Subject: Tracked rover with arm and soil drill

Hello,

We are a university team that enters outdoor rover competitions. We need a tracked rover with a robotic arm and a soil drill, driven by radio within sight. We build one a year.

It has to cross dry sand, gravel and dust, pass over 75 mm stones between its tracks, drive 20 m a minute, and climb and hold on a 25° slope. It should drive for an hour on a charge. Two of us lift it into a van, so it may weigh 60 kg at most. With the arm folded it must fit in 1.5 m length, 600 mm width and 1 m height.

The arm must carry 2 kg at 1 m from its shoulder, grip objects up to 60 mm wide, turn them over, and swing 140° to either side. Arm and drill work with the rover tilted by up to 10°. If power goes, nothing on the arm may move.

The drill must bring up loose soil from 150 mm below the surface. The sample should come off the rover by hand, without tools.

Our spares are for 24 V and our chargers have an XT60 plug. The ground station works at 5.8 GHz, and the rover must hear it from all round. An emergency stop on top must cut every drive while computer and radio stay on.

Our university workshop makes single parts in metal and plastic. One rover a year leaves no room for moulds or dies, and students put it together with hand tools.

Regards,
The rover team

---

**What the field asks of the rover**

I size the drives at the 60 kg limit.

- Slope: 60 × 9.81 × sin 25° = 249 N along the ground.
- Arm straight out: 2 kg at 1.11 m is 22 N·m at the shoulder. The arm itself, estimated at 7 kg, adds about 35, so the shoulder needs 57 N·m.
- Drill: the tip must clear the ground when driving, then go 150 mm under it.

**Layout: arm at the nose, drill at the tail**

Batteries, track motors and drill sit at the rear and balance the arm. About the front road wheels the loaded arm tips with roughly 65 N·m, and the rest holds with roughly 125 (estimates). The hull is 20 mm slot profile under sheet, so students can bolt it up and move things later.

| Choice | Taken | Alternative, and why it loses |
|---|---|---|
| Track drive | Toothed: guide blocks drop into pockets in the drum | Smooth drum: 127° of wrap at a friction of 0.3 needs about 130 N of slack-side tension to pass 124 N per track. Teeth need only 40 N to keep the belt on |
| Shoulder | Linear actuator | Worm motor of 16 N·m as at the elbow: 57 N·m needs at least 57 teeth of module 3, a 171 mm gear on an 80 mm arm |
| Drill | Lift of 250 mm, then feed of 200 mm | One stage: 195 mm more frame puts the motor's top at 1,007 mm, over the limit, and nothing lowers the cup |
| Arm's cables at the turntable | Slip ring | Twisting loom: 140° at about 180° per metre needs 0.78 m of free cable; the hull is 105 mm deep |

**Tracks that keep their wheels on the ground**

Each side has three bogies on sprung trailing arms, with two axles each. A bogie can rise 22 mm and drop 7 mm.

The drum has eight pockets at 40 mm pitch, so a turn is 320 mm. At 80 rpm that is 25.6 m a minute. The slope asks 249 N × 51 mm / 2 = 6.3 N·m at each drum, and the motors give 15. Their brakes hold 0.6 N·m × 40 = 24 N·m without power. Grooves through the drum's teeth let soil out of the pockets.

**Torque along the arm**

| Axis | Needs | Has |
|---|---|---|
| Turntable, at 10° tilt | 60 × sin 10° = 10 N·m | 4 × 96/18 = 21, rated 20 |
| Shoulder, 80° forward | 57 N·m | 1,500 N × 88 mm = 132, rated 80 |
| Elbow | 21 N·m | 16 × 40/16 = 40, rated 38 |
| Wrist pitch | 7 N·m | 1.4 × 54/18 × 64/18 = 15, rated 12 |
| Roll, load 50 mm off axis | 1 N·m | 1 × 44/12 = 3.7, rated 3 |

The lengths are 500 mm, 350 mm and 292 mm from wrist to fingertip. The elbow opens to 160°, which leaves 1.13 m of reach. The wrist motor sits near the elbow and drives through gears and a toothed belt, so its 0.4 kg does not hang at the wrist.

The turntable, elbow and gripper have self-locking worms, the shoulder a self-locking screw, and the wrist a brake. The roll motor has none of these.

The gripper's worm turns two sectors at 32:1. With the fingers almost shut, 1.9 N·m per crank moves the pads 52 mm per radian, which gives 37 N. At a friction of 0.5 two pads hold 37 N against the load's 20.

**Getting soil into a cup**

A rack lowers the whole drill frame on two telescopic slides at 40 mm/s until the cup stands on the ground, after 195 mm. A Tr10 × 2 lead screw then feeds the auger 200 mm at 3 mm/s. A jaw coupling keeps thrust out of the gearbox; two flanged bearings take it. Soil should climb a 12 mm lip into the cup, which one thumb screw frees.

The feed is rated at 400 N, but with the arm held above the front wheels the rover tips forward at about 160 N: 125 N·m / 0.78 m. With the nose 10° down it tips at about 125 N: (125 × cos 10° − 50 × 9.81 × 0.3 × sin 10°) / 0.78, with the centre of mass guessed 0.3 m up. In hard ground the auger has to cut, not push. The motor drivers therefore limit feed and lift on the way down, so that their total push, checked on a scale under the drill, stays safely below 125 N. Meanwhile the arm must be folded and swung just past the side, for only there does it stand above the front wheels: loaded and right out ahead, it leaves only (125 − 65) / 0.78 = 77 N even on the level.

**Materials and processes for one rover a year**

| Pieces | Material | Process, and what it asks |
|---|---|---|
| Hull frame | 6063-T6 profile | Sawn, drilled, ends tapped; nuts slide in before closing |
| Deck, sides, belly, box, drill bracket | 5052-H32 | Laser, brake; this temper takes the bends |
| Lattices, arm plates, turntable plate | 6061-T6 | Laser, kept flat; seats bored afterwards |
| Actuator pedestals and straps | S355, zinc-plated | Laser, brake |
| Elbow gear, pinion | 6061-T6, C45 | Hobbed |
| Lift gears | C45 | Hobbed |
| Gripper gears | Brass C360, phosphor bronze | Hobbed |
| Slewing pinion, wrist and roll gears | PETG | Printed; the pinions carry torque through steel hubs |
| Drums, bogie beams, guide blocks, palm | PETG | Printed; the beams' bearing seats are bored to size |
| Road wheels, idler discs | Acetal | Turned |
| Shafts | Stainless 303; wrist countershaft 42CrMo4; wrist axle and roll shaft 6061-T6 | Turned or cut from bar |

The elbow gear settles where printing stops. At the 60 N·m peak its teeth carry 1,000 N, or about 71 MPa (1,000 / (12 × 3 × 0.39)), too much for PETG. The slewing pinion sees about 25 MPa at its peak and 14 at its rated load, against some 45 for printed PETG, so it is printed; its life under repeated load has to be tested.

Motors, actuator, slewing ring, slip ring, belts, dampers, bearings, slides and lead screw are bought.

**Power, stop and cables**

Two 12.8 V, 20 Ah batteries in series hold 512 Wh. Both track motors at full power and the electronics take about 370 W. The stop button opens a contactor that feeds every drive. The converter for computer and radio is connected ahead of it.

The arm's 22 cores pass the slip ring. The actuator's lead goes its own way as a spiral cord, which lets the turntable turn ±160°. The drill's leads part at one plug in the rear panel. One aerial stands on the mast and a second covers the sector behind the drill.

**Assembly and service**

1. Bolt up the frame with its slot nuts and side panels, then the tray.
2. Build each track unit on the bench and bolt it on. Park the idler and put the belt on together with its drum.
3. Fit deck, slip ring, slewing ring and belly, then the turret and the finished arm.
4. Fit box and drill, then the computer hatch, the batteries and the box front.

Six screws free the box front with the mast; behind it two knurled nuts free the batteries, which slide out. Four screws let the computer down through the belly. The fuses are behind two knurled nuts.

**Check against the brief**

| Target | Verdict |
|---|---|
| 60 kg | Met: 44 kg was budgeted; the pieces add up to about 50 kg, to be weighed |
| 1.5 m × 600 mm × 1 m | Met: about 1.29 m, 528 mm over the idler bolts, 897 mm at the elbow gear |
| 75 mm stones | Met: 109 mm clear at ride height, at least 87 with all bogies fully up |
| 20 m a minute | Met: 25.6 at rated motor speed |
| 25° slope | Torque and brakes met, and the raised cup clears 31°; grip on sand to be tested |
| One hour | Met on paper: 1.4 h at full track power; to be tested |
| 2 kg at 1 m | Met: 1.11 m to the load's centre, every joint within its rating |
| 60 mm objects | Met: 72 mm at the pads' root, 88 at the tips |
| Turning objects over | Met: roll of ±180° |
| 140° swing | Met: ±160°; on one side, past 140° the hand must be raised over the beacon |
| 10° tilt | Turntable met; past about 19° the full reach exceeds its rating. Tipping with the arm out, and drilling, on a tilt to be tested |
| Arm still without power | Missed on roll: an off-centre load can turn the hand. The roll motor must become a self-locking worm motor of 1 N·m; its room and weight at the wrist have to be worked out. The wrist's brake must hold 7 / (54/18 × 64/18) = 0.66 N·m at the gearbox, which its maker has to confirm |
| 150 mm depth | Stroke met, 200 mm; whether the auger lifts loose, dry soil over the cup's lip, and how it fares in hard soil, is to be tested |
| Sample off by hand | Met: one thumb screw |
| Single parts, hand tools | No piece of ours needs a mould or die of its own. Screws go in by hand; whether bearings and clinch studs can be pressed home in a vice has to be tried |
| 24 V, XT60, emergency stop | Met for drives and stop: the gripper's small motor is for 24 V too, as the team's spares would not fit a 12 V one; the hand board feeds it from the 24 V rail and limits it to 0.37 A. The board's controller takes only 7 to 12 V, so the board must get a step-down converter. The XT60 socket is in the rear panel; the team has yet to say whether its chargers suit eight LiFePO4 cells, 29.2 V |
| 5.8 GHz radio, all round | Frequency met by the radio and both aerials. All round missed: metal hides an estimated 23° of 360° from both aerials. The second must become an all-round one on its own mast at the other flank. Its place and height have to be worked out, so that the emergency stop stays free to reach and the folded hand, with its new roll motor, still swings to 140°; past that the hand must then be raised on that side too |
| Sand and dust | Missed: the gears of arm and lift run open; the rest is to be tested. These gears and the wrist's belt can also crush fingers, so each pair, the lift's rack and the belt must get a cover. Room for them is tight where the forearm folds against the upper arm and has to be worked out; the weight of the arm's covers has to be added to its 7 kg |

Other trade-offs I accept:

- The fingers have an estimated 1.5 mm of play at their tips.
- With the loaded arm right out, the last road wheels carry nothing.
- Some screws bear directly on prints and need retightening.
- The four large folded sheets have to be deburred by hand.

The new roll motor, the second aerial on its mast, the hand board's converter and the covers are not yet in the model that follows, and each of them holds up its release. So does the drill's foot plate, which may yield beside its welds at the feed's 800 N peak: it must become thicker, or the motor driver must limit the feed on the way up too. Which, and by how much, has to be worked out and then tested.

design.py (build123d, millimetres) builds the pieces and their assembly, and ends with product, the parts list, where each made piece names the folder of its shop programs. Part 1 of 7:

FILE: design.py
"""Tracked competition rover with a five-axis arm and a two-stage soil drill. The nose points to -x."""
import math
from contextlib import contextmanager
from functools import cache

from build123d import *


# ---- Hull: 20 x 20 slot 6 profile under sheet
PROFILE, SLOT_OPEN, SLOT_LIP, SLOT_WIDE, SLOT_DEEP = 20, 6.2, 1.8, 11, 6.5
CORES = {20: 4.2, 30: 6.8}  # tap drill sizes of M5 and M8
THIN, SHEET, THICK, PLATE = 2, 3, 4, 6
HULL_L, HULL_Y, BELLY_Z, RAIL_TOP = 768, 180, 114, 219
RAIL_Y, RAIL_Z, DECK_Z = HULL_Y - PROFILE / 2, RAIL_TOP - PROFILE / 2, RAIL_TOP + SHEET
BEAM_Z = BELLY_Z + THIN + PROFILE / 2
NOSE_X, TAIL_X = THIN + PROFILE / 2, HULL_L - THIN - PROFILE / 2
DECK_L, DECK_Y, DECK_SCREWS_X = 362, 178, (50, 184, 316)
DECK_LEAD_HOLE, DECK_SPARE_HOLES = (182, -114), [(165, -128), (174, -131), (203, -121), (262, -110), (255, -45), (264, -10), (335, -60), (225, 20), (245, 70), (322, 75), (262, 148)]
DECK_END_HOLES, COVER_HOLES = [(x, y) for x in (10, 355) for y in (-124, 0, 124)], [(x, y) for x in (445, 483) for y in (0, 124)]
LEAD_GUIDE_R, LEAD_GUIDE_Z, LEAD_GUIDE_SCREWS, LEAD_CLIP_X = 32, RAIL_TOP - 6, (-15, 15), 600
SPIRAL_X, SPIRAL_R, SPIRAL_TURNS, ACTUATOR_LEAD_D = 550, 8, 22, 4.5
LOOM_CLIP_Y = 24
NOSE_GAP_Y, NOSE_SCREWS_Y, NOSE_HOLE_Y, NOSE_LIP = 37, (52, 140), 112, 24
SLOPE_X, SLOPE, SLOPE_L = 92, 32, 96  # the belly rises toward the nose
BELLY_SCREW_Y = 150
WELL_X, WELL_Y, WELL_SCREW_Y = (137, 300), 130, 110  # the opening in the belly
BOX_X, BOX_TOP, BOX_LIP_X, BOX_LIP_SCREW_X, BOX_LOW_SCREW_Z = 436, 332, 365, 381, 232
BOX_POSTS_X, BOX_RAIL_Z = (BOX_X + THIN + PROFILE / 2, TAIL_X), BOX_TOP - THIN - PROFILE / 2
BOX_SPARE_SCREW = (392, 140)
STOP_AT, STOP_HOLE = (474, -133), 22.3  # IEC 60947-5-1 panel hole
MAST, MAST_X, MAST_L, BEACON_HOLE, BEACON_GROMMET = 30, 415, 298, (146, 242), (10, 6.4)
MAST_AERIAL_AT = (40, 40)  # from the mast, behind the beacon
MAST_Z, MAST_SCREW = RAIL_TOP + THIN, MAST_X - MAST / 2 - BOX_LIP_SCREW_X
ISOLATOR_AT, ISOLATOR_SCREWS = (128, 270), 50  # (y, z) on the rear panel
DRILL_SOCKET_AT, DRILL_SOCKET_D, DRILL_SOCKET_PCD, DRILL_SOCKET_L = (-25, 290), 38, 51.6, 16  # shell size 23
DRILL_PLUG_OUTLET = (22, 50)  # from its axis and from the panel
CHARGE_AT, CHARGE_SCREWS, AERIAL_AT = (130, 180), 25, (-136, 290)
HATCH_X, HATCH_Z, HATCH_LAP = (478, 694), (238, 306), 16  # the opening in the box's right flank

# ---- Track units, in side view (x, height)
TRACK_Y, LATTICE_GAP = 221.5, 25
BAY, COLUMN_X = 193, 122
COLUMNS_X = [COLUMN_X + k * BAY for k in range(3)]
PIVOT_Z, MOUNT_Z, LATTICE_LOW, LATTICE_TOP = 100, 157, 120, 186
EARS_X, EAR_Z = (135, 209, 274), 193
BOGIE_AT, SHOCK_FOOT, SHOCK_HEAD = (79, -60), (94, -28), (49, 72)  # from a trailing arm's pivot
SHOCK_HOLES, SHOCK_HOLE_PITCH = (43, 72), (12, 7)
ARM_GAP, ARM_TRAVEL, BOGIE_ROCK, BOGIE_STOP = 18, (-5, 15), 10, (72, -32)  # droop and bump from the ride height
SHOCK_L, SPRING_SEAT, SPRING_L, SPRING_D, SPRING_WIRE = math.dist(SHOCK_FOOT, SHOCK_HEAD), 18, 70, 19, 2.8
SHOCK_TRAVEL = [SHOCK_L - (Vector(SHOCK_FOOT).rotate(Axis.Z, angle) - Vector(SHOCK_HEAD)).length for angle in ARM_TRAVEL]
WHEEL_D, WHEEL_W, WHEEL_GAP, WHEEL_DISH, WHEELBASE, BOGIE_DROP, BOGIE_W = 56, 16, 26, 2.5, 96, 4, 17.4
WHEEL_Z = PIVOT_Z + BOGIE_AT[1] - BOGIE_DROP
BOGIE_PIVOT_D = 8  # reamed; the play comes off the sleeve
IDLER_AT, DRUM_AT = (20, 187), (710, 160)
DRUM_R, DRUM_W, DRUM_GROOVE, DRUM_POCKETS, DRUM_SCREW_R, RIM_SCREW_R, HUB_SCREW_R = 49.4, 51, 20, 8, 43.5, 45, 23
DRUM_RELIEF = 4  # width of the grooves through its teeth
IDLER_GAP, IDLER_DISH, IDLER_RECESS_R, IDLER_RING_D, DRUM_FLANGE_D = 24, 3, (17, 35), 108, 114
BELT_W, BELT_T, BELT_RIB, CLEATS, CLEAT_W, CLEAT_T = 50, 3, 3, 90, 8, 2
LUG_L, LUG_TIP, LUG_H, LUG_W, LUG_EASE, LUG_BEVEL, LUG_SCREWS = 26, 14, 13, 18, 1.9, 2.5, [(0, -4.5), (0, 4.5)]
SKID_L, SKID_W, SKID_LOW, SKID_TOP = 66, 10, 183, 194
BLOCK_COLOURS = {25: "Yellow guide block", 27: "White guide block"}
TUBE_X, TUBE_L, BAR, BAR_END, TENSION_TRAVEL, TENSION_SPRING_L, TENSION_WIRE = 100, 202, 20, 180, (-17, 10), 84, 1.8  # full bump frees 29.5 mm of belt: 17 mm at the idler
TENSION_SLOT_AT, TENSION_SLOT = (EARS_X[0] - sum(TENSION_TRAVEL) / 2, EAR_Z), (TENSION_TRAVEL[1] - TENSION_TRAVEL[0] + 5, 6)
TENSION_GIVE, TENSION_HOLE_PITCH = 3, 8  # how far the idler yields when the track pulls backward
KEYWAY = (4, 7.8)  # DIN 6885 in a 12 mm bore: width, reach from the axis
HOUSING_L, DRIVE_BEARINGS, TRACK_MOTOR_PCD = 30, (5, 17), 44
TRACK_BRAKE_L = 14

# ---- Gears: module, teeth of the wheel, teeth of the pinion
GEAR_PLAY = 0.15
SLEW_GEARS, ELBOW_GEARS, WRIST_GEARS, ROLL_GEARS, GRIP_GEARS = (2, 96, 18), (3, 40, 16), (2, 54, 18), (2.5, 44, 12), (1, 27, 27)
ELBOW_SENSOR_TEETH, LIFT_GEARS = 12, (1.5, 20, 20)
HUBS = {"Roll hub": (6, 12, 3), "Gear hub": (8, 16, 4)}  # in printed gears: bore, across flats, set screw
HUB_L, HUB_SCREW_Z = 12, 8

# ---- Turntable and shoulder
SLEW_X, SLEW_H, SLEW_INNER_PCD, SLEW_OUTER_PCD, TABLE_D = 108, 34, 112, 170, 194
SLEW_STUDS = (34, 79, 124, -34, -79, -124)
SLEW_PINION_ANGLE, SLEW_SENSOR_ANGLE = 50, 85  # behind the arm
TABLE_Z = DECK_Z + PLATE + SLEW_H + PLATE
TABLE_HOLE = (22, -54)
ARM_SOCKET_AT, ARM_SOCKET_CUT, ARM_SOCKET_SCREWS, ARM_SOCKET_L, ARM_PLUG_L = (16, 14), (11.4, 41), 47, 20, 46  # D-sub 25, IEC 60807-3
SLIP_RING_D, SLIP_RING_L, SLIP_RING_FLANGE, SLIP_RING_PCD = 35, 60, 50, 56  # it hangs under the deck on the turntable's axis
SLIP_RING_OUTLET = (24, -50)  # of its fixed leads: from its axis and from its flange
ROTOR_H, ROTOR_SHAFT_D, ROTOR_SLOT, ROTOR_BOW = 8, 12, 6, 20  # the slip ring's rotor, and how far its leads bow aside
ROTOR_PIN_AT = (-13, 0)  # a screw under the shoulder base, whose end turns the rotor
SHOULDER_X, SHOULDER_H, BASE_L, BASE_Y, CHEEK_T = 71, 68, 78, 38, 11
BASE_SCREWS, BASE_FLANGE = [(x, y) for x in (-31, 31) for y in (-17, 17)], 8
BASE_SLEEVE_D, MOUNT_SLEEVE_D = 10, 12  # they take the bolts' clamp off the prints
CHEEK_BOLTS, SHOULDER_SHAFT_L, TOWER_BOLTS, TOWER_GRIP = [(-12.5, 16), (12.5, 16)], 88, [(0, SHOULDER_H - 13), (0, SHOULDER_H + 13)], 32
DISC_D, DISC_T, DISC_PCD = 85, 7, 62
PEDESTAL_X, PEDESTAL_H, FORK_Y, PEDESTAL_SCREWS, PEDESTAL_SCREW_Y = 148, 146, 10.5, (-3, 12, 27), 25
PINS, PIN_END = {"Foot pin": 35, "Rod pin": 32}, 3.7

# ---- Upper arm: x along it, y toward its front
UPPER_L, UPPER_W, UPPER_Y, LEAN = 500, 80, 23, 5.2
LIGHT_D, UPPER_LIGHTS = 40, (71, 131, 191, 251, 311, 431)
WEB_BOLTS_X, WEB_Y, WEB_SPAN, WEB_WINDOWS = (103, 220), 31, (66, 250), (86, 124, 160, 196)
STRAP_LOW, STRAP_HIGH, STRAP_TOP, STRAP_BOLT_Y, ROD_PIN = 341, 388, 414, 20, (381, -76)
STRAP_BOLTS = [(STRAP_LOW, 25), (STRAP_LOW, -STRAP_BOLT_Y), (STRAP_HIGH, -STRAP_BOLT_Y)]
STRAP_SCREW = (STRAP_HIGH, STRAP_BOLT_Y)  # short, so that the forearm folds past it
ACTUATOR_SHUT, ACTUATOR_STROKE = 300, 150
ELBOW_PCD, ELBOW_STOP_AT, ELBOW_SENSOR_ANGLE = 18, (536, -32), 240
ELBOW_DOWEL, ELBOW_PIN_L, ELBOW_PIN_GRIP = 8, 80, 9  # ISO 2338: it centres the axle's pieces
ELBOW_PIN_D, ELBOW_PINS = 5, [(-11, 0), (11, 0)]  # ISO 8752: they carry the torque, and yield to the pitch of drilled holes
ELBOW_SEAT_Y, ELBOW_CAP_Y, ELBOW_GEAR_Y, ELBOW_GEAR_W, ELBOW_MOTOR_Y = 28.5, 35, 45, 12, 60
WORM_BOSS_R, ELBOW_BOSSES, LIFT_BOSSES = 36, (60, 180, 300), (30, 150, 270)

# ---- Forearm: x along it, y toward its back
FORE_L, FORE_W, FORE_Y, ELBOW_ANGLE, WRIST_ANGLE = 350, 72, 15, 37, 3.7
COUNTER_X, COUNTER_FLATS, WRIST_MOTOR_ANGLE, FORE_LIGHTS = 100.5, (-28, 28), 67.5, (249, 299)
CLAMP_BOLTS, FORE_POSTS, SENSOR_SCREW = [(109, 22), (143, 22)], [(275, -20), (275, 20)], 31
WRIST_GEAR_Y, WRIST_GEAR_W, WRIST_MOTOR_Y, SPOKE_ANGLE = 45, 8, 26, 4
BELT_PITCH, PULLEY_TEETH, WRIST_BELT_W, PULLEY_W, PULLEY_Y = 5, (18, 64, 20), 16, 19, 34  # AT5: countershaft, wrist, idler
BELT_IDLER_AT = (222, 24)
BELT_TENSIONER_AT, BELT_TENSIONER_SLOT = (146, -14), (-9, -26)  # the slot takes up 5 mm of belt, and 200 N needs 0.8
BELT_IDLER_Y = PULLEY_Y + (PULLEY_W - BOGIE_W) / 2
YOKE_Y, YOKE_T, TONGUE_T, TONGUE_W, YOKE_BOLTS = 21, 10, 6, 52, [(56, -16), (56, 16)]
STAR_R, STAR_T, YOKE_STOP = 20, 4, (44, 18)
AXLE_HEX, AXLE_THREAD_L = 17, 17  # across flats, in the yokes and right through the pulley

# ---- Hand: distances along it from the wrist axis
WRIST_BASE_U, ROLL_BEARING_U, ROLL_MOTOR_U, ROLL_GEAR_U, ROLL_GEAR_W, PALM_U, PALM_NUT_U = 68, 96, 94, 100, 16, 119, 124
ROLL_MOTOR_ANGLE, ROLL_MOTOR_OFFSET, ROLL_BOLT_AT = 7, 7, (5.5, 22)
ROLL_SENSOR_ANGLE, ROLL_SENSOR_U, ROLL_SENSOR_GEAR_U, ROLL_SENSOR_GEAR_W = 168, 71, 90, 18
PALM_D, PALM_T, PALM_Y, PALM_SLOT = 108, 20, 41, 6.6
CRANK_AT, CRANK_L, CRANK_SHUT, CRANK_SWING = (153, 24), 28, 25, 73
ROCKER_AT, ROCKER_L, ROCKER_SHUT, ROCKER_SCREW_L = (180, 12), 30, 11, 25  # longer than the crank, so that the fingers splay as they open
CRANK_V, CRANK_T, CRANK_R, CRANK_BOW, CRANK_ROUND, CRANK_RECESS, CARRIER_H = 16, 9, 9.5, 4, (2, 5), 1.5, 31
CRANK_HEX, CRANK_BUSH_D, CRANK_COLLAR_D = 8, 13, 17
GRIP_WORM, SECTOR_TEETH = (1, 32, 16), 11  # module, teeth of a whole wheel, the worm's pitch diameter
WORM_U, WORM_L, WORM_THREAD_L, WORM_SHAFT_L, WORM_FLAT = 145.5, 20, 14.5, 40.5, 29
GRIP_GEAR_U, GRIP_GEAR_W, GRIP_GEAR_L, GEAR_ROOM_U, GEAR_ROOM_Y = 131, 4, 9, 140.5, 15.5
GRIP_MOTOR_D, GRIP_MOTOR_L, GRIP_ENCODER_L, GRIP_MOTOR_PCD, GRIP_MOUNT_SCREW = 25, 54, 12, 17, (168, 16.5)
FINGER_U, FINGER_Y, FINGER_TOE, FINGER_L, FINGER_T, FINGER_W, FINGER_BOLTS, FINGER_HOLES = 218, 23, 9, 74, 10, 15, (10, 23), (55, 68)
CARRIER_END, CARRIER_WALL, PAD_SPAN, PAD_W = 28, 7, (30, 73), 25  # along the finger
HAND_BOARD_U, HAND_BOARD_L, HAND_BOARD_W, BOARD_V, BOARD_BOSS, BOARD_STEP = 128, 100, 58, 33, (138, 20), (211, 3)
HAND_SOCKETS = {"supply": (195, 23), "sensor": (220, -10), "motor": (160, 24)}
PIN_PITCH, STRIP_H, HEADER_H, TERMINAL_H, TERMINAL_WAYS = 2.54, 16, 2.5, 13, {"supply": 4, "sensor": 3}
HAND_MODULES = {  # name: place, turn, board across and along its rows, distance between the rows, pins in a row
    "Controller module": ((138, 0), 0, (18, 43), 15.24, 15), "Bus module": ((165, -9), 90, (32, 30), 12.7, 8), "Driver module": ((197, 4), 90, (20, 26), 12.7, 8)}

# ---- Drill
BLOCK_X, BLOCK_W, BLOCK_H, BLOCK_SCREWS_X = 607, 30, 59, (625, 682, 738)
BRACKET_X, BRACKET_Y, BRACKET_TOP, BRACKET_SCREWS_Z = 780, 150, 566, (402, 459, 497, 556)
SLIDE_Y, SLIDE_TOP, SLIDE_H, SLIDE_SPARE_Z = 88, 646, 17, (372, 605)
SLIDE_OUTER_L, SLIDE_INNER_L, SLIDE_SCREWS_Z, STAY_H = 430, 300, (370, 490, 625), 15
FRAME_X, FRAME_LOW, FRAME_TOP = BRACKET_X + SLIDE_H + PROFILE / 2, 256, 680
TOP_PLATE_Z, TOP_PLATE_END, TOP_SCREWS_X, GUSSET_SCREWS_Z, GUSSET_FLANGE = FRAME_TOP - THICK, 924, (848, 912), (591, 654), 22
LIFT_AT, LIFT_TRAVEL = (-46, 478), 250  # the cup reaches 55 below level ground, and follows as the drill's thrust lifts the tail
LIFT_MESH_Z, LIFT_IDLER_W, RACK_PINION_W, LIFT_BUSH, LIFT_PINION_W, LIFT_SHAFT_L = 390, 12, 30, (12, 14), 11, 18  # the frame's beam passes behind the idlers and stops above the rack's pinion
LIFT_KEYWAY_W = 4.1  # a sliding fit on the motor's key, which the set screw clamps
RACK_SPAN, RACK_H, RACK_W, RACK_AHEAD, RACK_SCREW_TEETH = (-2, 54), 14, 12, 2, (5, 18, 34)  # span and screws are in pitches from the mesh; it lies behind the slide
FEED_CLIP_Z = 520
LIFT_SENSOR_Y, LIFT_SENSORS_Z, FLAG_Z = 63, (402, 414), 392  # the flag and the beam trip them 2 mm before the slide's stops
SENSOR_PITCH, SENSOR_T = 9.5, 6.4
SUPPORT_PILOT, SUPPORT_PCD, SUPPORT_FLANGE, SUPPORT_L, SUPPORT_NUT_H, SCREW_FLOAT = 28, 35, 9, 14, 6.5, 2  # FK08 at the lead screw's foot; its top end floats
FEED_X, ROD_Y, BRIDGE_H, BRIDGE_FOOT, CARRIAGE_Z, CARRIAGE_H, FEED_TRAVEL = 887, 63, 46, 15, 598, 32, 200
STRIP_AT, STRIP_T = (912, 45), 8
KEEPER_SCREWS = [(-7, -15), (7, -15)]  # from a guide rod
SWITCHES_Z = (CARRIAGE_Z + CARRIAGE_H + 8, CARRIAGE_Z - FEED_TRAVEL - 8)
AUGER_X, AUGER_MOTOR_Z, AUGER_D, AUGER_L, AUGER_TIP_Z = 932, 548, 16, 290, 195  # raised, it clears a 31 degree slope
AUGER_SHANK, AUGER_PIN_D, AUGER_PIN_DROP = 10, 4, 11
SPINDLE_W, SPINDLE_PCD, SPINDLE_SPIGOT = 58, 60, 8
SPINDLE_SPACER_L, SPINDLE_BLOCK_T, SPINDLE_NOSE, JAW_COUPLING_AT, JAW_COUPLING_L, JAW_HUB_L = 45, 15, (24, 16), 12, 30, 10
CARRIAGE_X, CARRIAGE_Y, LEAD_NUT = (-16, 19), ROD_Y + 14, (32, 34, 16)
CARRIAGE_BOLTS, CARRIAGE_GRIP = [(-37, 13), (37, 13)], 22
SIDE_PLATE_X, SIDE_PLATE_Z, SIDE_PLATE_BOLTS, SIDE_CHEEK_T = (-8, 73), (-35, 30), [(17, -25), (61, -25), (61, 19)], 10  # from the lead screw and the carriage's underside
GUIDE_TUBE_D, GUIDE_TUBE_WALL, CUP_D, CUP_H, CUP_LIP, CUP_HUB_D, CUP_SCREW_Z = 22, 2.5, 64, 27, 12, 36, 37

# ---- Electrics: on the tray behind the box front, on the hatch in the belly, and on a shelf behind the fuse hatch
TRAY_X, TRAY_Y, TRAY_SCREW_Y = (305, 680), 150, 138
TRAY_Z = BEAM_Z + PROFILE / 2 + THIN
BATTERY, BATTERY_AT, BATTERY_ROD, BATTERY_POLE_Y, CRADLE_H = (167, 181, 77), (540, -8), 97, 74.5, 12  # they lie flat, so that each slides out through the box front
IN_WELL = ("Computer", "Radio", "Converter")
SHELF_X, SHELF_Y, SHELF_Z, SHELF_SCREWS_X, ON_SHELF = (462, 690), (94, HULL_Y - 0.5), RAIL_TOP + SHEET, (470, 592, 680), ("Main fuse", "Coil fuse")
FUSE_BOARD, FUSE_BOARD_AT, FUSE_BOARD_POST = (100, 80), (530, 135), 10
FUSE_BOARD_HOLES = [(x, y) for x in (-45, 45) for y in (-35, 35)]
FUSE_INLET, FUSE_OUTLETS = [(40, -3.6), (40, 3.6)], [(x, -28) for x in range(-34, 27, 15)]
MODULES = {  # name: size, places, as sold, grams
    "Computer": ((90, 62, 28), [(225, -85)], "single-board computer with CAN and RS-485 ports in a finned case, 5 V 15 W", 160),
    "Inertial sensor": ((36, 26, 12), [(345, 60)], "inertial sensor module, USB, 5 V 0.3 W", 20),
    "Radio": ((80, 46, 22), [(225, 0)], "5.8 GHz radio modem with two diversity aerial ports, Ethernet, 12 V 6 W", 110),
    "Converter": ((64, 52, 22), [(225, 80)], "DC-DC converter, 24 V in, 12 V 5 A and 5 V 5 A out, fused", 140),
    "Motor driver": ((70, 46, 20), [(380, -105), (380, -45), (458, 121), (560, 121)], "dual DC motor driver with CAN, sensor inputs and a switched output, 24 V, 2 x 10 A", 70),
    "Track driver": ((46, 76, 24), [(656, 0)], "dual DC motor driver with CAN, encoder inputs and two brake outputs, 24 V, 2 x 30 A", 130),
    "Contactor": ((56, 44, 48), [(592, -126)], "DC contactor 100 A, coil 24 V 3 W with diode", 220),
    "Main fuse": ((56, 24, 20), [(612, 145)], "MIDI fuse 40 A 32 V in its holder", 45),
    "Coil fuse": ((40, 24, 20), [(666, 145)], "blade fuse 2 A 32 V in its holder", 20),
}

# ---- Standard fasteners
TIGHT = 0.06  # interference of a seat in a printed piece
JOURNAL = 0.005  # k5, on the radius
RIVET_NUT_D, RIVET_NUT_HEAD, RIVET_NUT_L, CLINCH_HOLE = 7, 10, 10, 4
SLIP, DOWEL_CLEAR = 0.03, 0.2  # an oversize reamer, for a dowel that slides in; a drill, for one that only passes
SNUG = 0.03  # an undersize reamer, for a sleeve in a print
CLEAR = {3: 3.4, 4: 4.5, 5: 5.5, 6: 6.6}
COARSE = {2: 0.4, 3: 0.5, 4: 0.7, 5: 0.8, 6: 1, 8: 1.25}
CAP, BUTTON, SUNK, HEX, GRUB, TAPPING, WOOD, STUD = "ISO4762", "ISO7380", "ISO10642", "ISO4017", "ISO4026", "TAPPING", "WOOD", "ROD"
SCREW_NAMES = {CAP: "Cap screw", BUTTON: "Button screw", SUNK: "Countersunk screw", HEX: "Hex bolt", GRUB: "Set screw", TAPPING: "Tapping screw", WOOD: "Tapping screw", STUD: "Stud"}
HEADS = {CAP: {2: (3.8, 2, 1.5), 3: (5.5, 3, 2.5), 4: (7, 4, 3), 5: (8.5, 5, 4), 6: (10, 6, 5)},  # diameter, height, key
         BUTTON: {3: (5.7, 1.65, 2), 4: (7.6, 2.2, 2.5), 5: (9.5, 2.75, 3), 6: (10.5, 3.3, 4), 8: (14, 4.4, 5)},
         SUNK: {3: (6.72, 1.86, 2), 4: (8.96, 2.48, 2.5), 5: (11.2, 3.1, 3)}, HEX: {5: (8, 3.5, 0), 6: (10, 4, 0), 10: (16, 6.4, 0)},
         GRUB: {3: (3, 0, 1.5), 4: (4, 0, 2)}, TAPPING: {2.2: (4.2, 1.8, 0), 2.9: (5.5, 2.4, 0)}, WOOD: {3: (6, 1.5, 0)}, STUD: {5: (5, 0, 0)}}
NUTS = {3: (5.5, 2.4, 4), 4: (7, 3.2, 5), 5: (8, 4.7, 6.2), 6: (10, 5.2, 7), 10: (16, 8.4, 11.4)}  # ISO 10511: across flats, hexagon, height
WASHERS = {3: (3.2, 7, 0.5), 4: (4.3, 9, 0.8), 5: (5.3, 10, 1), 6: (6.4, 12, 1.6), 10: (10.5, 20, 2)}  # ISO 7089
LARGE_WASHERS = {5: (5.3, 15, 1.2), 6: (6.4, 18, 1.6), 8: (8.4, 24, 2)}  # DIN 9021
BEARINGS = {"626": (6, 19, 6, None), "6001": (12, 28, 8, None), "6804": (20, 32, 7, None), "F688": (8, 16, 5, (18, 1.1)),  # bore, outside, width, flange
            "F608": (8, 22, 7, (25, 1.5)), "F6900": (10, 22, 6, (25, 1.5)), "F6804": (20, 32, 7, (35, 1.5)), "F6904": (20, 37, 9, (40, 2)),
            "F6806": (30, 42, 7, (45, 1.5)), "F686": (6, 13, 5, (15, 1.1))}
PLANETARY = {  # diameter, gearbox, can, encoder, pilot, its height, bolt circle, thread, shaft, its length
    "Track": (56, 62, 92, 10, 32, 4, TRACK_MOTOR_PCD, 5, 12, 42), "Wrist": (36, 42, 42, 16, 22, 2, 28, 3, 8, 20),
    "Feed": (40, 22, 42, 22, 22, 2, 30, 3, 8, 22), "Auger": (42, 45, 66, 12, 25, 2, 35, 4, 8, 22)}
SLEW_MOTOR_HOLES = [(x, y) for x in (-35, 13) for y in (-15, 15)]
WORM_COVER_PCD = 72

# ---- P-clips
P_CLIPS = {"P-clip": (5, 11.5, 3.6, 272), "Loom clip": (12, 13.5, 5.9, 289)}  # bundle, from its axis to the screw, straight rubber on the lower leg, rubber round the loop
P_CLIP_W = 12  # width of the steel band
P_CLIP_T = 0.8  # thickness of the band
P_CLIP_LINER = 1.5  # thickness of the rubber under the band
P_CLIP_BEND = 1.5  # inner radius of the upper leg's bend
P_CLIP_HOLE = 5.3  # screw hole
P_CLIP_END = 6  # from the screw to the legs' end
P_CLIP_WIDE = 14.4  # width over the rubber

CUT, ORIGIN = Mode.SUBTRACT, [(0, 0)]


# ================================================================ Drawing aids
def polar(r, angle, about=(0, 0)):
    return about[0] + r * math.cos(math.radians(angle)), about[1] + r * math.sin(math.radians(angle))


def heading(start, end):
    return math.degrees(math.atan2(end[1] - start[1], end[0] - start[0]))


def circle_of(d, count, start=0, about=(0, 0)):
    return [polar(d / 2, start + 360 * k / count, about) for k in range(count)]


def both(points):
    """The points and their mirror images across the x axis."""
    return [(x, side * y) for x, y in points for side in (1, -1)]


def housing_seat(size):
    """M7 for the bearing's outer ring."""
    return round(BEARINGS[size][1] - 0.01, 2)


def centres(gears):
    return gears[0] * (gears[1] + gears[2]) / 2


def face_of(edges):
    face = Face(Wire(edges))
    return face if face.normal_at().Z > 0 else -face


def outline(*corners):
    """A polygon through corners (x, y), or (x, y, radius) where it is rounded."""
    points, bends = [Vector(c[:2]) for c in corners], []
    for k, corner in enumerate(corners):
        here, radius = points[k], corner[2] if len(corner) > 2 else 0
        back, on = (points[k - 1] - here).normalized(), (points[(k + 1) % len(points)] - here).normalized()
        half = math.radians(back.get_angle(on)) / 2
        leg = radius / math.tan(half)
        bends.append((here + back * leg, here + (back + on).normalized() * radius * (1 / math.sin(half) - 1), here + on * leg) if radius else (here,))
    edges = []
    for bend, following in zip(bends, bends[1:] + bends[:1]):
        if len(bend) > 1:
            edges.append(Edge.make_three_point_arc(*bend))
        if (following[0] - bend[-1]).length > 1e-6:
            edges.append(Edge.make_line(bend[-1], following[0]))
    return face_of(edges)


def tangents(circles):
    """For a band led anticlockwise round circles (x, y, r): the angle at which it leaves each."""
    return [math.degrees(math.atan2(b[1] - a[1], b[0] - a[0]) - math.acos((a[2] - b[2]) / math.dist(a[:2], b[:2]))) for a, b in zip(circles, circles[1:] + circles[:1])]


def wrapped(*circles):
    """The face inside such a band."""
    leave, edges = tangents(circles), []
    for k, (here, there) in enumerate(zip(circles, circles[1:] + circles[:1])):
        arc = [polar(here[2], leave[k - 1] + (leave[k] - leave[k - 1]) % 360 * f, here) for f in (0, 0.5, 1)]
        edges += [Edge.make_three_point_arc(*arc), Edge.make_line(arc[2], polar(there[2], leave[k], there))]
    return face_of(edges)


def gear(module, teeth, turn=0):
    """A 20 degree spur gear with a tooth at the angle turn."""
    pitch = module * teeth / 2
    base, tip, root = pitch * math.cos(math.radians(20)), pitch + module, pitch - 1.25 * module
    involute = lambda r: math.tan(math.acos(base / r)) - math.acos(base / r)
    half = lambda r: math.degrees((math.pi * module / 2 - GEAR_PLAY) / (2 * pitch) + involute(pitch) - involute(r))
    low, step, edges = max(base, root), 360 / teeth, []
    radii = (low, (low + tip) / 2, tip)
    for middle in (turn + k * step for k in range(teeth)):
        rising, falling = [polar(r, middle - half(r)) for r in radii], [polar(r, middle + half(r)) for r in radii[::-1]]
        tooth = [Edge.make_three_point_arc(*rising), Edge.make_three_point_arc(rising[2], polar(tip, middle), falling[0]), Edge.make_three_point_arc(*falling)]
        if low > root:
            tooth = [Edge.make_line(polar(root, middle - half(low)), rising[0]), *tooth, Edge.make_line(falling[2], polar(root, middle + half(low)))]
        edges += [*tooth, Edge.make_line(polar(root, middle + half(low)), polar(root, middle + step - half(low)))]
    return face_of(edges)


def star(reach, lobe, root, play=0.0):
    """Six round-ended lobes whose centres lie at reach: a printed spline."""
    half, corners = lobe + play, []
    for k in range(6):
        corners += [(*tuple(Vector(reach + half, y).rotate(Axis.Z, 60 * k))[:2], half * 0.98) for y in (-half, half)]
        corners.append((*polar(2 * half, 60 * k + 30), root - play))
    return outline(*corners)


def spoke_windows(inner, outer, spoke, corner):
    with BuildSketch() as windows:
        Circle(outer)
        Circle(inner, mode=CUT)
        with PolarLocations(0, 3):
            Rectangle(3 * outer, spoke, mode=CUT)
        fillet(windows.vertices(), corner)
    return windows.sketch


def d_section(d, flat):
    """A round with a flat toward +x; flat is the size across it."""
    with BuildSketch() as section:
        Circle(d / 2)
        with Locations((flat, 0)):
            Rectangle(d, d, mode=CUT)
    return section.sketch


def pad(sketch, z0, z1, mode=Mode.ADD, plane=Plane.XY):
    """Feature: the sketch extruded from z0 to z1 over the plane."""
    extrude(plane.offset(z0) * sketch, amount=z1 - z0, dir=plane.z_dir, mode=mode)


def slab(xs, ys, zs, radius=0, mode=Mode.ADD):
    """Feature: a block between the given limits, its upright edges rounded."""
    pad(outline((xs[0], ys[0], radius), (xs[1], ys[0], radius), (xs[1], ys[1], radius), (xs[0], ys[1], radius)), *zs, mode)


def bosses(points, d, z0, z1, plane=Plane.XY, mode=Mode.ADD):
    """Feature: round bosses from z0 to z1 at points of the plane."""
    add([plane * Pos(x, y, z0) * Solid.make_cylinder(d / 2, z1 - z0) for x, y in points], mode=mode)


def holes(points, d, z0=-900, z1=900, plane=Plane.XY):
    """Feature: holes, through unless limits are given."""
    bosses(points, d, z0, z1, plane, CUT)


def spin(*section, at=Location(), mode=Mode.ADD):
    """Feature: a half section (r, z) revolved about z."""
    add(at * Solid.revolve(Plane.XZ * outline(*section), 360, Axis.Z), mode=mode)


def press_seats(points, d, mouth, floor, shoulder):
    """Feature: press seats in a printed piece, with a lead-in, and a shoulder that is sloped to print without support."""
    r, way = (d - TIGHT) / 2, math.copysign(1, floor - mouth)
    for x, y in points:
        spin((0, mouth), (r + 0.5, mouth), (r, mouth + 0.5 * way), (r, floor), (r - 0.1, floor), (r - shoulder, floor + 1.5 * shoulder * way), (0, floor + 1.5 * shoulder * way), at=Pos(x, y), mode=CUT)
    holes(points, 2 * (r - shoulder))


def countersinks(points, d, z=0, kind=SUNK, top=False):
    """Feature: seats for countersunk heads in the underside, or the top face, at z."""
    r = HEADS[kind][d][0] / 2
    for x, y in points:
        spin((0, 0), (r, 0), (0, -r if top else r), at=Pos(x, y, z), mode=CUT)


def keyway(width=KEYWAY[0]):
    slab((0, KEYWAY[1]), (-width / 2, width / 2), (0, 900), mode=CUT)


def hexagon(across):
    return outline(*circle_of(across / math.cos(math.pi / 6), 6))


def k_factor(radius, t):
    return 0.38 if radius <= t else 0.43


def allowance(angle, radius, t):
    return math.radians(abs(angle)) * (radius + k_factor(radius, t) * t)


def setback(angle, radius, t):
    """How much shorter a leg is in the flat, to the bend line, than to its outer corner."""
    return (radius + t) * math.tan(math.radians(abs(angle)) / 2) - allowance(angle, radius, t) / 2


def folded(blank, t, bends):
    """The blank after its bends (start, end, angle, inner radius); each folds what lies left of its line."""
    flanges = []
    while bends:
        start, end, angle, radius = Vector(bends[0][0]), Vector(bends[0][1]), *bends[0][2:]
        along, width = (end - start).normalized(), allowance(angle, radius, t)
        out = Vector(-along.Y, along.X)
        root = Plane(start - out * width / 2, z_dir=out)
        carried = [b for b in bends[1:] if ((Vector(b[0]) + Vector(b[1])) / 2 - start).dot(out) > width]
        axis = Axis(root.origin + Vector(0, 0, t + radius if angle > 0 else -radius), along * math.copysign(1, angle))
        flanges.append(folded(blank.split(root.offset(width), Keep.TOP), t, carried).translate(-out * width).rotate(axis, abs(angle)))
        blank = blank.split(root, Keep.BOTTOM)
        flanges += [Solid.revolve(f, abs(angle), axis) for f in blank.faces() if abs((f.center() - root.origin).dot(out)) < 1e-4]
        bends = [b for b in bends[1:] if b not in carried]
    return blank.fuse(*flanges, tol=1e-4).clean() if flanges else blank


# ---- Places that follow from the sizes
SLEW_BOLTS, SLIP_RING_SCREWS = circle_of(SLEW_INNER_PCD, 4, 45), circle_of(SLIP_RING_PCD, 4, 45)
SLEW_PINION_AT, SLEW_SENSOR_AT = (polar(centres(SLEW_GEARS), a, (SLEW_X, 0)) for a in (SLEW_PINION_ANGLE, SLEW_SENSOR_ANGLE))
BEARERS_X = (SLEW_X - SLEW_BOLTS[0][0], SLEW_X + SLEW_BOLTS[0][0])
CROSS_X = (NOSE_X, (DECK_L + BOX_LIP_X) / 2, 730)  # the second closes the seam behind the deck
HATCH_SCREWS = [(x, sum(HATCH_Z) / 2) for x in (HATCH_X[0] - HATCH_LAP / 2, HATCH_X[1] + HATCH_LAP / 2)]
TENSION_STOP_X = TUBE_X - TENSION_GIVE - HEADS[CAP][5][0] / 2
HUB_SCREWS = circle_of(2 * HUB_SCREW_R, 8, 22.5)
ELBOW_BOLTS = circle_of(ELBOW_PCD, 4, 45)
ELBOW_PINION_AT = (UPPER_L - centres(ELBOW_GEARS), 0)
ELBOW_MOTOR_SCREWS = [polar(WORM_BOSS_R, a, ELBOW_PINION_AT) for a in ELBOW_BOSSES]
ELBOW_SENSOR_AT = polar(centres((*ELBOW_GEARS[:2], ELBOW_SENSOR_TEETH)), ELBOW_SENSOR_ANGLE, (UPPER_L, 0))
WRIST_MOTOR_AT, WRIST_SENSOR_X = polar(centres(WRIST_GEARS), WRIST_MOTOR_ANGLE, (COUNTER_X, 0)), COUNTER_X + centres(WRIST_GEARS)
CLAMP_SCREWS = [(WRIST_MOTOR_AT[1] + 26, z) for z in (-18, 7)]
PULLEY_R = [n * BELT_PITCH / (2 * math.pi) - 0.6 for n in PULLEY_TEETH]
BELT_WHEELS = [(COUNTER_X, 0, PULLEY_R[0]), (*BELT_TENSIONER_AT, PULLEY_R[2]), (FORE_L, 0, PULLEY_R[1]), (*BELT_IDLER_AT, PULLEY_R[2])]
STAR_SCREWS = circle_of(2 * STAR_R, 3, 60)
ROLL_PINION_AT, ROLL_MOTOR_AT = (polar(centres(ROLL_GEARS) - off, ROLL_MOTOR_ANGLE) for off in (0, ROLL_MOTOR_OFFSET))
ROLL_BOLTS = both([ROLL_BOLT_AT, (-ROLL_BOLT_AT[0], ROLL_BOLT_AT[1])])
ROLL_SENSOR_AT = polar(centres(ROLL_GEARS), ROLL_SENSOR_ANGLE)
GRIP_MOTOR_U, GRIP_MOTOR_V, GRIP_MOTOR_HOLES = GEAR_ROOM_U + SHEET, -centres(GRIP_GEARS), circle_of(GRIP_MOTOR_PCD, 2)
WORM_LEAD, WORM_ANGLE = math.pi * GRIP_WORM[0], math.degrees(math.atan(GRIP_WORM[0] / GRIP_WORM[2]))  # 3.6 degrees: it locks itself
WORM_ROOM, WORM_SCREW_Z, GRIP_GEAR_SCREW_Z = (WORM_U - BEARINGS["F686"][3][1], WORM_U + WORM_L), (WORM_THREAD_L + WORM_L) / 2, (GRIP_GEAR_W + GRIP_GEAR_L) / 2
BOARD_SCREWS, FINGER = both([BOARD_BOSS, ROCKER_AT]), Pos(FINGER_U, FINGER_Y) * Rot(Z=-FINGER_TOE)
CRANK_PIN, ROCKER_PIN = polar(CRANK_L, CRANK_SHUT, CRANK_AT), polar(ROCKER_L, ROCKER_SHUT, ROCKER_AT)
SECTOR_SKEW = 90 / GRIP_WORM[1]  # a quarter of a tooth, so that the same sector meshes on either side of the worm
SECTOR_TURN = -90 - CRANK_SWING / 2 - CRANK_SHUT  # from the left crank to its sector's middle
SPINDLE_POSTS = circle_of(SPINDLE_PCD, 4, 45)
SPINDLE_BLOCK_Z = THICK + SPINDLE_SPACER_L  # down from the auger motor's face, as the next two
AUGER_TOP = AUGER_MOTOR_Z - AUGER_TIP_Z - AUGER_L
SPINDLE_SEAT = (SPINDLE_BLOCK_Z - BEARINGS["F6904"][3][1], SPINDLE_BLOCK_Z + SPINDLE_BLOCK_T + BEARINGS["F6904"][3][1])
RACK_LINE, RACK_SCREWS_Z = RACK_H - LIFT_GEARS[0], [round(LIFT_MESH_Z + (k + 0.5) * math.pi * LIFT_GEARS[0]) for k in RACK_SCREW_TEETH]
LIFT_MESH = (LIFT_MESH_Z - LIFT_AT[1], LIFT_AT[0] + SLIDE_Y - PROFILE / 2 - RACK_LINE - centres(LIFT_GEARS) / 2)  # up and outboard from the lift motor's shaft
UPPER_IDLER_AT = polar(centres(LIFT_GEARS), 190)
LOWER_IDLER_ANGLE = heading(UPPER_IDLER_AT, LIFT_MESH) - math.degrees(math.acos(math.dist(UPPER_IDLER_AT, LIFT_MESH) / 2 / centres(LIFT_GEARS)))
LIFT_IDLERS = [LIFT_MESH, polar(centres(LIFT_GEARS), LOWER_IDLER_ANGLE, UPPER_IDLER_AT), UPPER_IDLER_AT]
BATTERY_RODS = circle_of(2 * BATTERY_ROD, 2, 90)
WELL_SCREWS = both([(x, WELL_SCREW_Y) for x in COLUMNS_X[:2]])
COUNTER_BEARING_Y = FORE_Y + SHEET + BEARINGS["F608"][3][1] - BEARINGS["F608"][2]
TRACK_WHEELS = [(*DRUM_AT, DRUM_R), (*IDLER_AT, DRUM_R), (COLUMNS_X[0] + BOGIE_AT[0] - WHEELBASE / 2, WHEEL_Z, WHEEL_D / 2), (COLUMNS_X[-1] + BOGIE_AT[0] + WHEELBASE / 2, WHEEL_Z, WHEEL_D / 2)]

def track_face(offset):
    return wrapped(*[(x, y, r + offset) for x, y, r in TRACK_WHEELS])


@cache
def track_stations():
    """Where the cleats stand on the belt's inner face, in side view: y points out of the loop. The first lies at the back of the drum."""
    cord, stations = track_face(BELT_T / 2).outer_wire(), []
    first = -math.radians(tangents(TRACK_WHEELS)[-1]) * (DRUM_R + BELT_T / 2) / cord.length
    for k in range(CLEATS):
        share = (first + k / CLEATS) % 1
        way = cord.tangent_at(share)
        stations.append(Pos(cord.position_at(share)) * Rot(Z=math.degrees(math.atan2(-way.Y, -way.X))) * Pos(0, -BELT_T / 2))
    return stations


# ================================================================ Hull
def profile_section(size=PROFILE):
    """Slot 6 aluminium profile."""
    h = size / 2
    side = [(SLOT_OPEN / 2, h + 1), (SLOT_OPEN / 2, h - SLOT_LIP), (SLOT_WIDE / 2, h - SLOT_LIP), (SLOT_WIDE / 2, h - 3.4), (2.4, h - SLOT_DEEP)]
    with BuildSketch() as section:
        RectangleRounded(size, size, THIN)
        with PolarLocations(0, 4):
            add(outline(*side, *[(-x, y) for x, y in side[::-1]]), mode=CUT)
        Circle(CORES[size] / 2, mode=CUT)
        if size > PROFILE:
            with GridLocations(size - 10, size - 10, 2, 2):
                RectangleRounded(5.5, 5.5, 1, mode=CUT)
    return section.sketch


def profile(length, tapped=(), across_x=(), across_y=()):
    """A length of profile along z, tapped M5 at the ends named (0, 1) and drilled across at the heights given."""
    with BuildPart() as bar:
        pad(profile_section(), 0, length)
        for end in tapped:
            holes(ORIGIN, 5, end * (length - 16), end * (length - 16) + 16)
        for plane, heights in ((Plane.YZ, across_x), (Plane.XZ, across_y)):
            if heights:
                holes([(0, z) for z in heights], CLEAR[5], plane=plane)
    return bar.part


def make_top_rail():
    return profile(HULL_L - 2 * THIN, across_x=[x - THIN for x in BOX_POSTS_X], across_y=[x - THIN for x in CROSS_X + BEARERS_X])


def make_cross_member():
    return profile(2 * (HULL_Y - PROFILE), (0, 1))


def make_turntable_bearer():
    return profile(2 * (HULL_Y - PROFILE), (0, 1), across_y=[HULL_Y - PROFILE + y for _, y in SLEW_BOLTS[1:3]])


def make_floor_beam():
    return profile(2 * HULL_Y, (0, 1))


def make_box_post():
    return profile(BOX_TOP - 2 * THIN - RAIL_TOP, (0,), across_x=[BOX_RAIL_Z - RAIL_TOP])


def make_box_rail():
    return profile(BOX_POSTS_X[1] - BOX_POSTS_X[0] - PROFILE, (0, 1))


def make_beacon_mast():
    with BuildPart() as mast:
        pad(profile_section(MAST), 0, MAST_L)
        holes(ORIGIN, 8, MAST_L - 18, MAST_L)
    return mast.part


def make_aerial_plate():  # the beacon clamps it on the mast
    with BuildPart() as plate:
        slab((-MAST / 2, MAST / 2), (-MAST / 2, MAST / 2), (0, THIN), 2)
        pad(wrapped((0, 0, 13), (*MAST_AERIAL_AT, 14)), 0, THIN)
        holes(ORIGIN, 8.4)
        holes([MAST_AERIAL_AT], 10.3)
        slab((-4, 4), (-MAST, SLOT_DEEP - MAST / 2), (0, THIN), 1, CUT)  # the beacon's lead
    return plate.part


def make_side_panel():
    chin = BELLY_Z + (SLOPE_X - THIN) * math.tan(math.radians(SLOPE))
    with BuildPart() as panel:
        pad(outline((THIN, RAIL_TOP), (THIN, chin, 6), (SLOPE_X, BELLY_Z, 6), (HULL_L, BELLY_Z, 2), (HULL_L, RAIL_TOP)), 0, SHEET)
        holes([(x, RAIL_Z) for x in CROSS_X + BEARERS_X] + [(x, z) for x in COLUMNS_X for z in (BEAM_Z, MOUNT_Z)] + [(TAIL_X, BEAM_Z)], CLEAR[5])
        holes(circle_of(TRACK_MOTOR_PCD, 4, 45, DRUM_AT), CLEAR[5])
        holes([DRUM_AT], 32.3)
    return panel.part


def make_deck():
    with BuildPart() as deck:
        slab((0, DECK_L), (-DECK_Y, DECK_Y), (0, SHEET), 10)
        holes(both([(x, RAIL_Y) for x in DECK_SCREWS_X]), CLEAR[5])
        holes([(SLEW_X + x, y) for x, y in SLEW_BOLTS], CLEAR[5])
        holes([(SLEW_PINION_AT[0] - y, SLEW_PINION_AT[1] + x) for x, y in SLEW_MOTOR_HOLES] + DECK_SPARE_HOLES + DECK_END_HOLES, CLEAR[4])
        holes([SLEW_PINION_AT], 14)
        holes([SLEW_SENSOR_AT, DECK_LEAD_HOLE], 10.3)
        holes([(SLEW_X, 0)], SLIP_RING_D + 0.3)  # for the slip ring's pilot
        holes([(SLEW_X + x, y) for x, y in SLIP_RING_SCREWS], CLEAR[3])
    return deck.part


def make_lead_guide():
    """It turns the actuator's lead from the deck's bush, at x = y = 0, toward its spiral"""
    wall, low = BEARERS_X[1] + PROFILE / 2 - DECK_LEAD_HOLE[0], LEAD_GUIDE_Z - LEAD_GUIDE_R
    with BuildPart() as guide:
        pad(outline((wall, RAIL_TOP - PROFILE), (0, low - 8), (LEAD_GUIDE_R, low - 8), (LEAD_GUIDE_R, LEAD_GUIDE_Z), (wall, LEAD_GUIDE_Z)), -8, 8, plane=Plane.XZ)
        slab((wall, wall + 5), (-22, 22), (RAIL_TOP - PROFILE, RAIL_TOP - 1))
        with Locations((LEAD_GUIDE_R, 0, LEAD_GUIDE_Z)):
            Torus(LEAD_GUIDE_R, 4, rotation=(90, 0, 45), mode=CUT)
        spin((0, -4), (2.5, -4), (6, 0), (0, 0), at=Pos(LEAD_GUIDE_R, 0, low) * Rot(Y=90), mode=CUT)
        holes([(y, RAIL_Z) for y in LEAD_GUIDE_SCREWS], CLEAR[5], plane=Plane.YZ)
    return guide.part


def blank_belly():
    loss, half = setback(SLOPE, THIN, THIN), HULL_Y - 0.3
    line = SLOPE_X + loss
    with BuildPart() as blank:
        slab((line + loss - SLOPE_L, HULL_L - THIN - 0.3), (-half, half), (0, THIN), 2)
        holes(both([(x, BELLY_SCREW_Y) for x in (*COLUMNS_X, TAIL_X)]) + WELL_SCREWS, CLEAR[5])
        slab(WELL_X, (-WELL_Y, WELL_Y), (0, THIN), 8, CUT)
    return blank.part, THIN, [((line, -half), (line, half), SLOPE, THIN)]


def make_belly():
    return folded(*blank_belly())


def make_computer_hatch():  # four screws let it down with computer, radio and converter
    with BuildPart() as hatch:
        slab((COLUMNS_X[0] - PROFILE / 2, COLUMNS_X[1] + PROFILE / 2), (-WELL_Y - 10, WELL_Y + 10), (0, THIN), 8)
        holes(WELL_SCREWS, CLEAR[5])
        holes([p for module in modules_at(BELLY_Z) for p in module_screws(*module)], CLEAR[3])
    return hatch.part


def blank_nose_panel(side):
    """x runs across the hull and y up; the lip folds back under the belly."""
    angle, radius = 90 - SLOPE, 5
    corner = BELLY_Z + SLOPE_X * math.tan(math.radians(SLOPE)) - (THIN + 0.3) / math.cos(math.radians(SLOPE))
    line, xs = corner + setback(angle, radius, THIN), sorted((side * NOSE_GAP_Y, side * HULL_Y))
    with BuildPart() as blank:
        slab(xs, (line - NOSE_LIP, RAIL_TOP - 0.3), (0, THIN), 2)
        holes([(side * y, RAIL_Z) for y in NOSE_SCREWS_Y], CLEAR[5])
        holes([(side * NOSE_HOLE_Y, RAIL_Z)], CLEAR[4])
    return blank.part, THIN, [((xs[1], line), (xs[0], line), angle, radius)]


def make_nose_panel_left():
    return folded(*blank_nose_panel(-1))


def make_nose_panel_right():
    return mirror(make_nose_panel_left(), Plane.YZ)


def blank_box_cover():
    loss = setback(90, THIN, THIN)
    line = HULL_Y + THIN - loss
    flat = lambda z: line - loss + BOX_TOP - z
    with BuildPart() as blank:
        slab((BOX_X, HULL_L), (-flat(RAIL_TOP + 1), flat(RAIL_TOP + 1)), (0, THIN), 2)
        holes(both([(x, flat(BOX_LOW_SCREW_Z)) for x in BOX_POSTS_X] + [(x, RAIL_Y) for x in BLOCK_SCREWS_X]), CLEAR[5])
        holes([STOP_AT], STOP_HOLE)
        holes(COVER_HOLES, CLEAR[4])
        slab(HATCH_X, [flat(z) for z in HATCH_Z[::-1]], (0, THIN), 6, CUT)
        holes([(x, flat(z)) for x, z in HATCH_SCREWS], CLINCH_HOLE)
    return blank.part, THIN, [((BOX_X, line), (HULL_L, line), -90, THIN), ((HULL_L, -line), (BOX_X, -line), -90, THIN)]


def make_box_cover():
    return folded(*blank_box_cover())


def make_fuse_hatch():
    with BuildPart() as hatch:
        slab((HATCH_X[0] - HATCH_LAP, HATCH_X[1] + HATCH_LAP), (HATCH_Z[0] - HATCH_LAP / 2, HATCH_Z[1] + HATCH_LAP / 2), (0, THIN), 8)
        holes(HATCH_SCREWS, CLEAR[4])
    return hatch.part


def blank_box_front():
    loss, half = setback(90, THIN, THIN), HULL_Y - 0.5
    line = BOX_X + THIN - loss
    flat = lambda z: line - loss + z - RAIL_TOP
    with BuildPart() as blank:
        slab((BOX_LIP_X, flat(BOX_TOP - THIN - 0.5)), (-half, half), (0, THIN), 4)
        holes(both([(x, RAIL_Y) for x in (BOX_LIP_SCREW_X, flat(BOX_LOW_SCREW_Z), flat(BOX_RAIL_Z))]), CLEAR[5])
        holes([(flat(BEACON_HOLE[1]), BEACON_HOLE[0])], BEACON_GROMMET[0])
        holes([BOX_SPARE_SCREW], CLEAR[4])
        holes([(flat(z), -RAIL_Y) for z in range(252, 292, 13)], 2)
    return blank.part, THIN, [((line, half), (line, -half), 90, THIN)]


def make_box_front():
    return folded(*blank_box_front())


def make_rear_panel():
    with BuildPart() as panel:
        slab((0.5 - HULL_Y, HULL_Y - 0.5), (BELLY_Z, BOX_TOP - THIN - 0.5), (0, THIN), 4)
        holes([(side * y, z) for side in (1, -1) for y, z in ((RAIL_Y, BOX_RAIL_Z), (RAIL_Y, BOX_LOW_SCREW_Z), (BELLY_SCREW_Y, BEAM_Z))], CLEAR[5])
        holes([DRILL_SOCKET_AT], DRILL_SOCKET_D + 1)
        holes(circle_of(DRILL_SOCKET_PCD, 4, 45, DRILL_SOCKET_AT), CLEAR[3])
        holes([ISOLATOR_AT], 30)
        holes(circle_of(ISOLATOR_SCREWS, 2, 90, ISOLATOR_AT), CLEAR[4])
        holes([AERIAL_AT], 10.3)
        holes(circle_of(CHARGE_SCREWS, 2, 0, CHARGE_AT), CLEAR[3])
        slab((CHARGE_AT[0] - 8.3, CHARGE_AT[0] + 8.3), (CHARGE_AT[1] - 4.5, CHARGE_AT[1] + 4.5), (0, THIN), 1, CUT)  # XT60 panel socket
        with BuildSketch():  # vents
            with Locations((52, 270)), GridLocations(12, 0, 8, 1):
                SlotOverall(50, 5, rotation=90)
        extrude(amount=THIN, mode=CUT)
    return panel.part


def module_screws(name, at=(0, 0)):
    return circle_of(MODULES[name][0][0] - 20, 2, 0, at)


def module_floor(name):
    return SHELF_Z if name in ON_SHELF else BELLY_Z if name in IN_WELL else TRAY_Z


def modules_at(floor):
    """(name, place) of the modules that stand at this height."""
    return [(name, spot) for name, module in MODULES.items() if module_floor(name) == floor for spot in module[1]]


def fuse_board_posts():
    return [(FUSE_BOARD_AT[0] + x, FUSE_BOARD_AT[1] + y) for x, y in FUSE_BOARD_HOLES]


def make_tray():
    with BuildPart() as tray:
        slab(TRAY_X, (-TRAY_Y, TRAY_Y), (0, THIN), 6)
        holes(both([(x, TRAY_SCREW_Y) for x in COLUMNS_X[1:]]) + circle_of(2 * BATTERY_ROD, 2, 90, BATTERY_AT), CLEAR[5])
        slab(*[(middle - size / 2 + 20, middle + size / 2 - 20) for middle, size in zip(BATTERY_AT, BATTERY)], (0, THIN), 10, CUT)
        holes([p for module in modules_at(TRAY_Z) for p in module_screws(*module)], CLEAR[3])
    return tray.part


def make_fuse_shelf():  # the heads of the board's outer screws lie in the top rail's slot
    with BuildPart() as shelf:
        slab(SHELF_X, SHELF_Y, (0, SHEET), 6)
        holes([(x, RAIL_Y) for x in SHELF_SCREWS_X], CLEAR[5])
        holes(fuse_board_posts() + [p for module in modules_at(SHELF_Z) for p in module_screws(*module)], CLEAR[3])
    return shelf.part


def make_battery_clamp():
    with BuildPart() as bar:
        slab((-15, 15), (-BATTERY_ROD - 8, BATTERY_ROD + 8), (0, THICK), 4)
        holes(BATTERY_RODS, CLEAR[5])
    return bar.part


def round_battery(margin, zs, mode=Mode.ADD):
    """Feature: a battery's outline, grown by the margin."""
    slab(*[(-size / 2 - margin, size / 2 + margin) for size in BATTERY[:2]], zs, max(4 + margin, 4), mode)


def make_battery_cradle():
    with BuildPart() as cradle:
        round_battery(3.3, (0, CRADLE_H))
        bosses(BATTERY_RODS, 12, 0, CRADLE_H)
        round_battery(0.3, (0, CRADLE_H), CUT)
        holes(BATTERY_RODS, CLEAR[5])
    return cradle.part


def make_battery_spacer():  # it keeps the upper battery on the lower
    with BuildPart() as spacer:
        round_battery(2.8, (-7, SHEET + 7))
        round_battery(0.3, (-7, 0), CUT)
        round_battery(0.3, (SHEET, SHEET + 7), CUT)
        round_battery(-5, (0, SHEET), CUT)
    return spacer.part


def make_fuse_board():
    with BuildPart() as board:
        slab(*[(-size / 2, size / 2) for size in FUSE_BOARD], (0, 1.6))
        holes(FUSE_BOARD_HOLES, 3.2)
    return board.part


def make_stop_plate():
    with BuildPart() as plate:
        slab((-21, 21), (-21, 21), (0, THIN), 1)
        holes(ORIGIN, STOP_HOLE)
    return plate.part
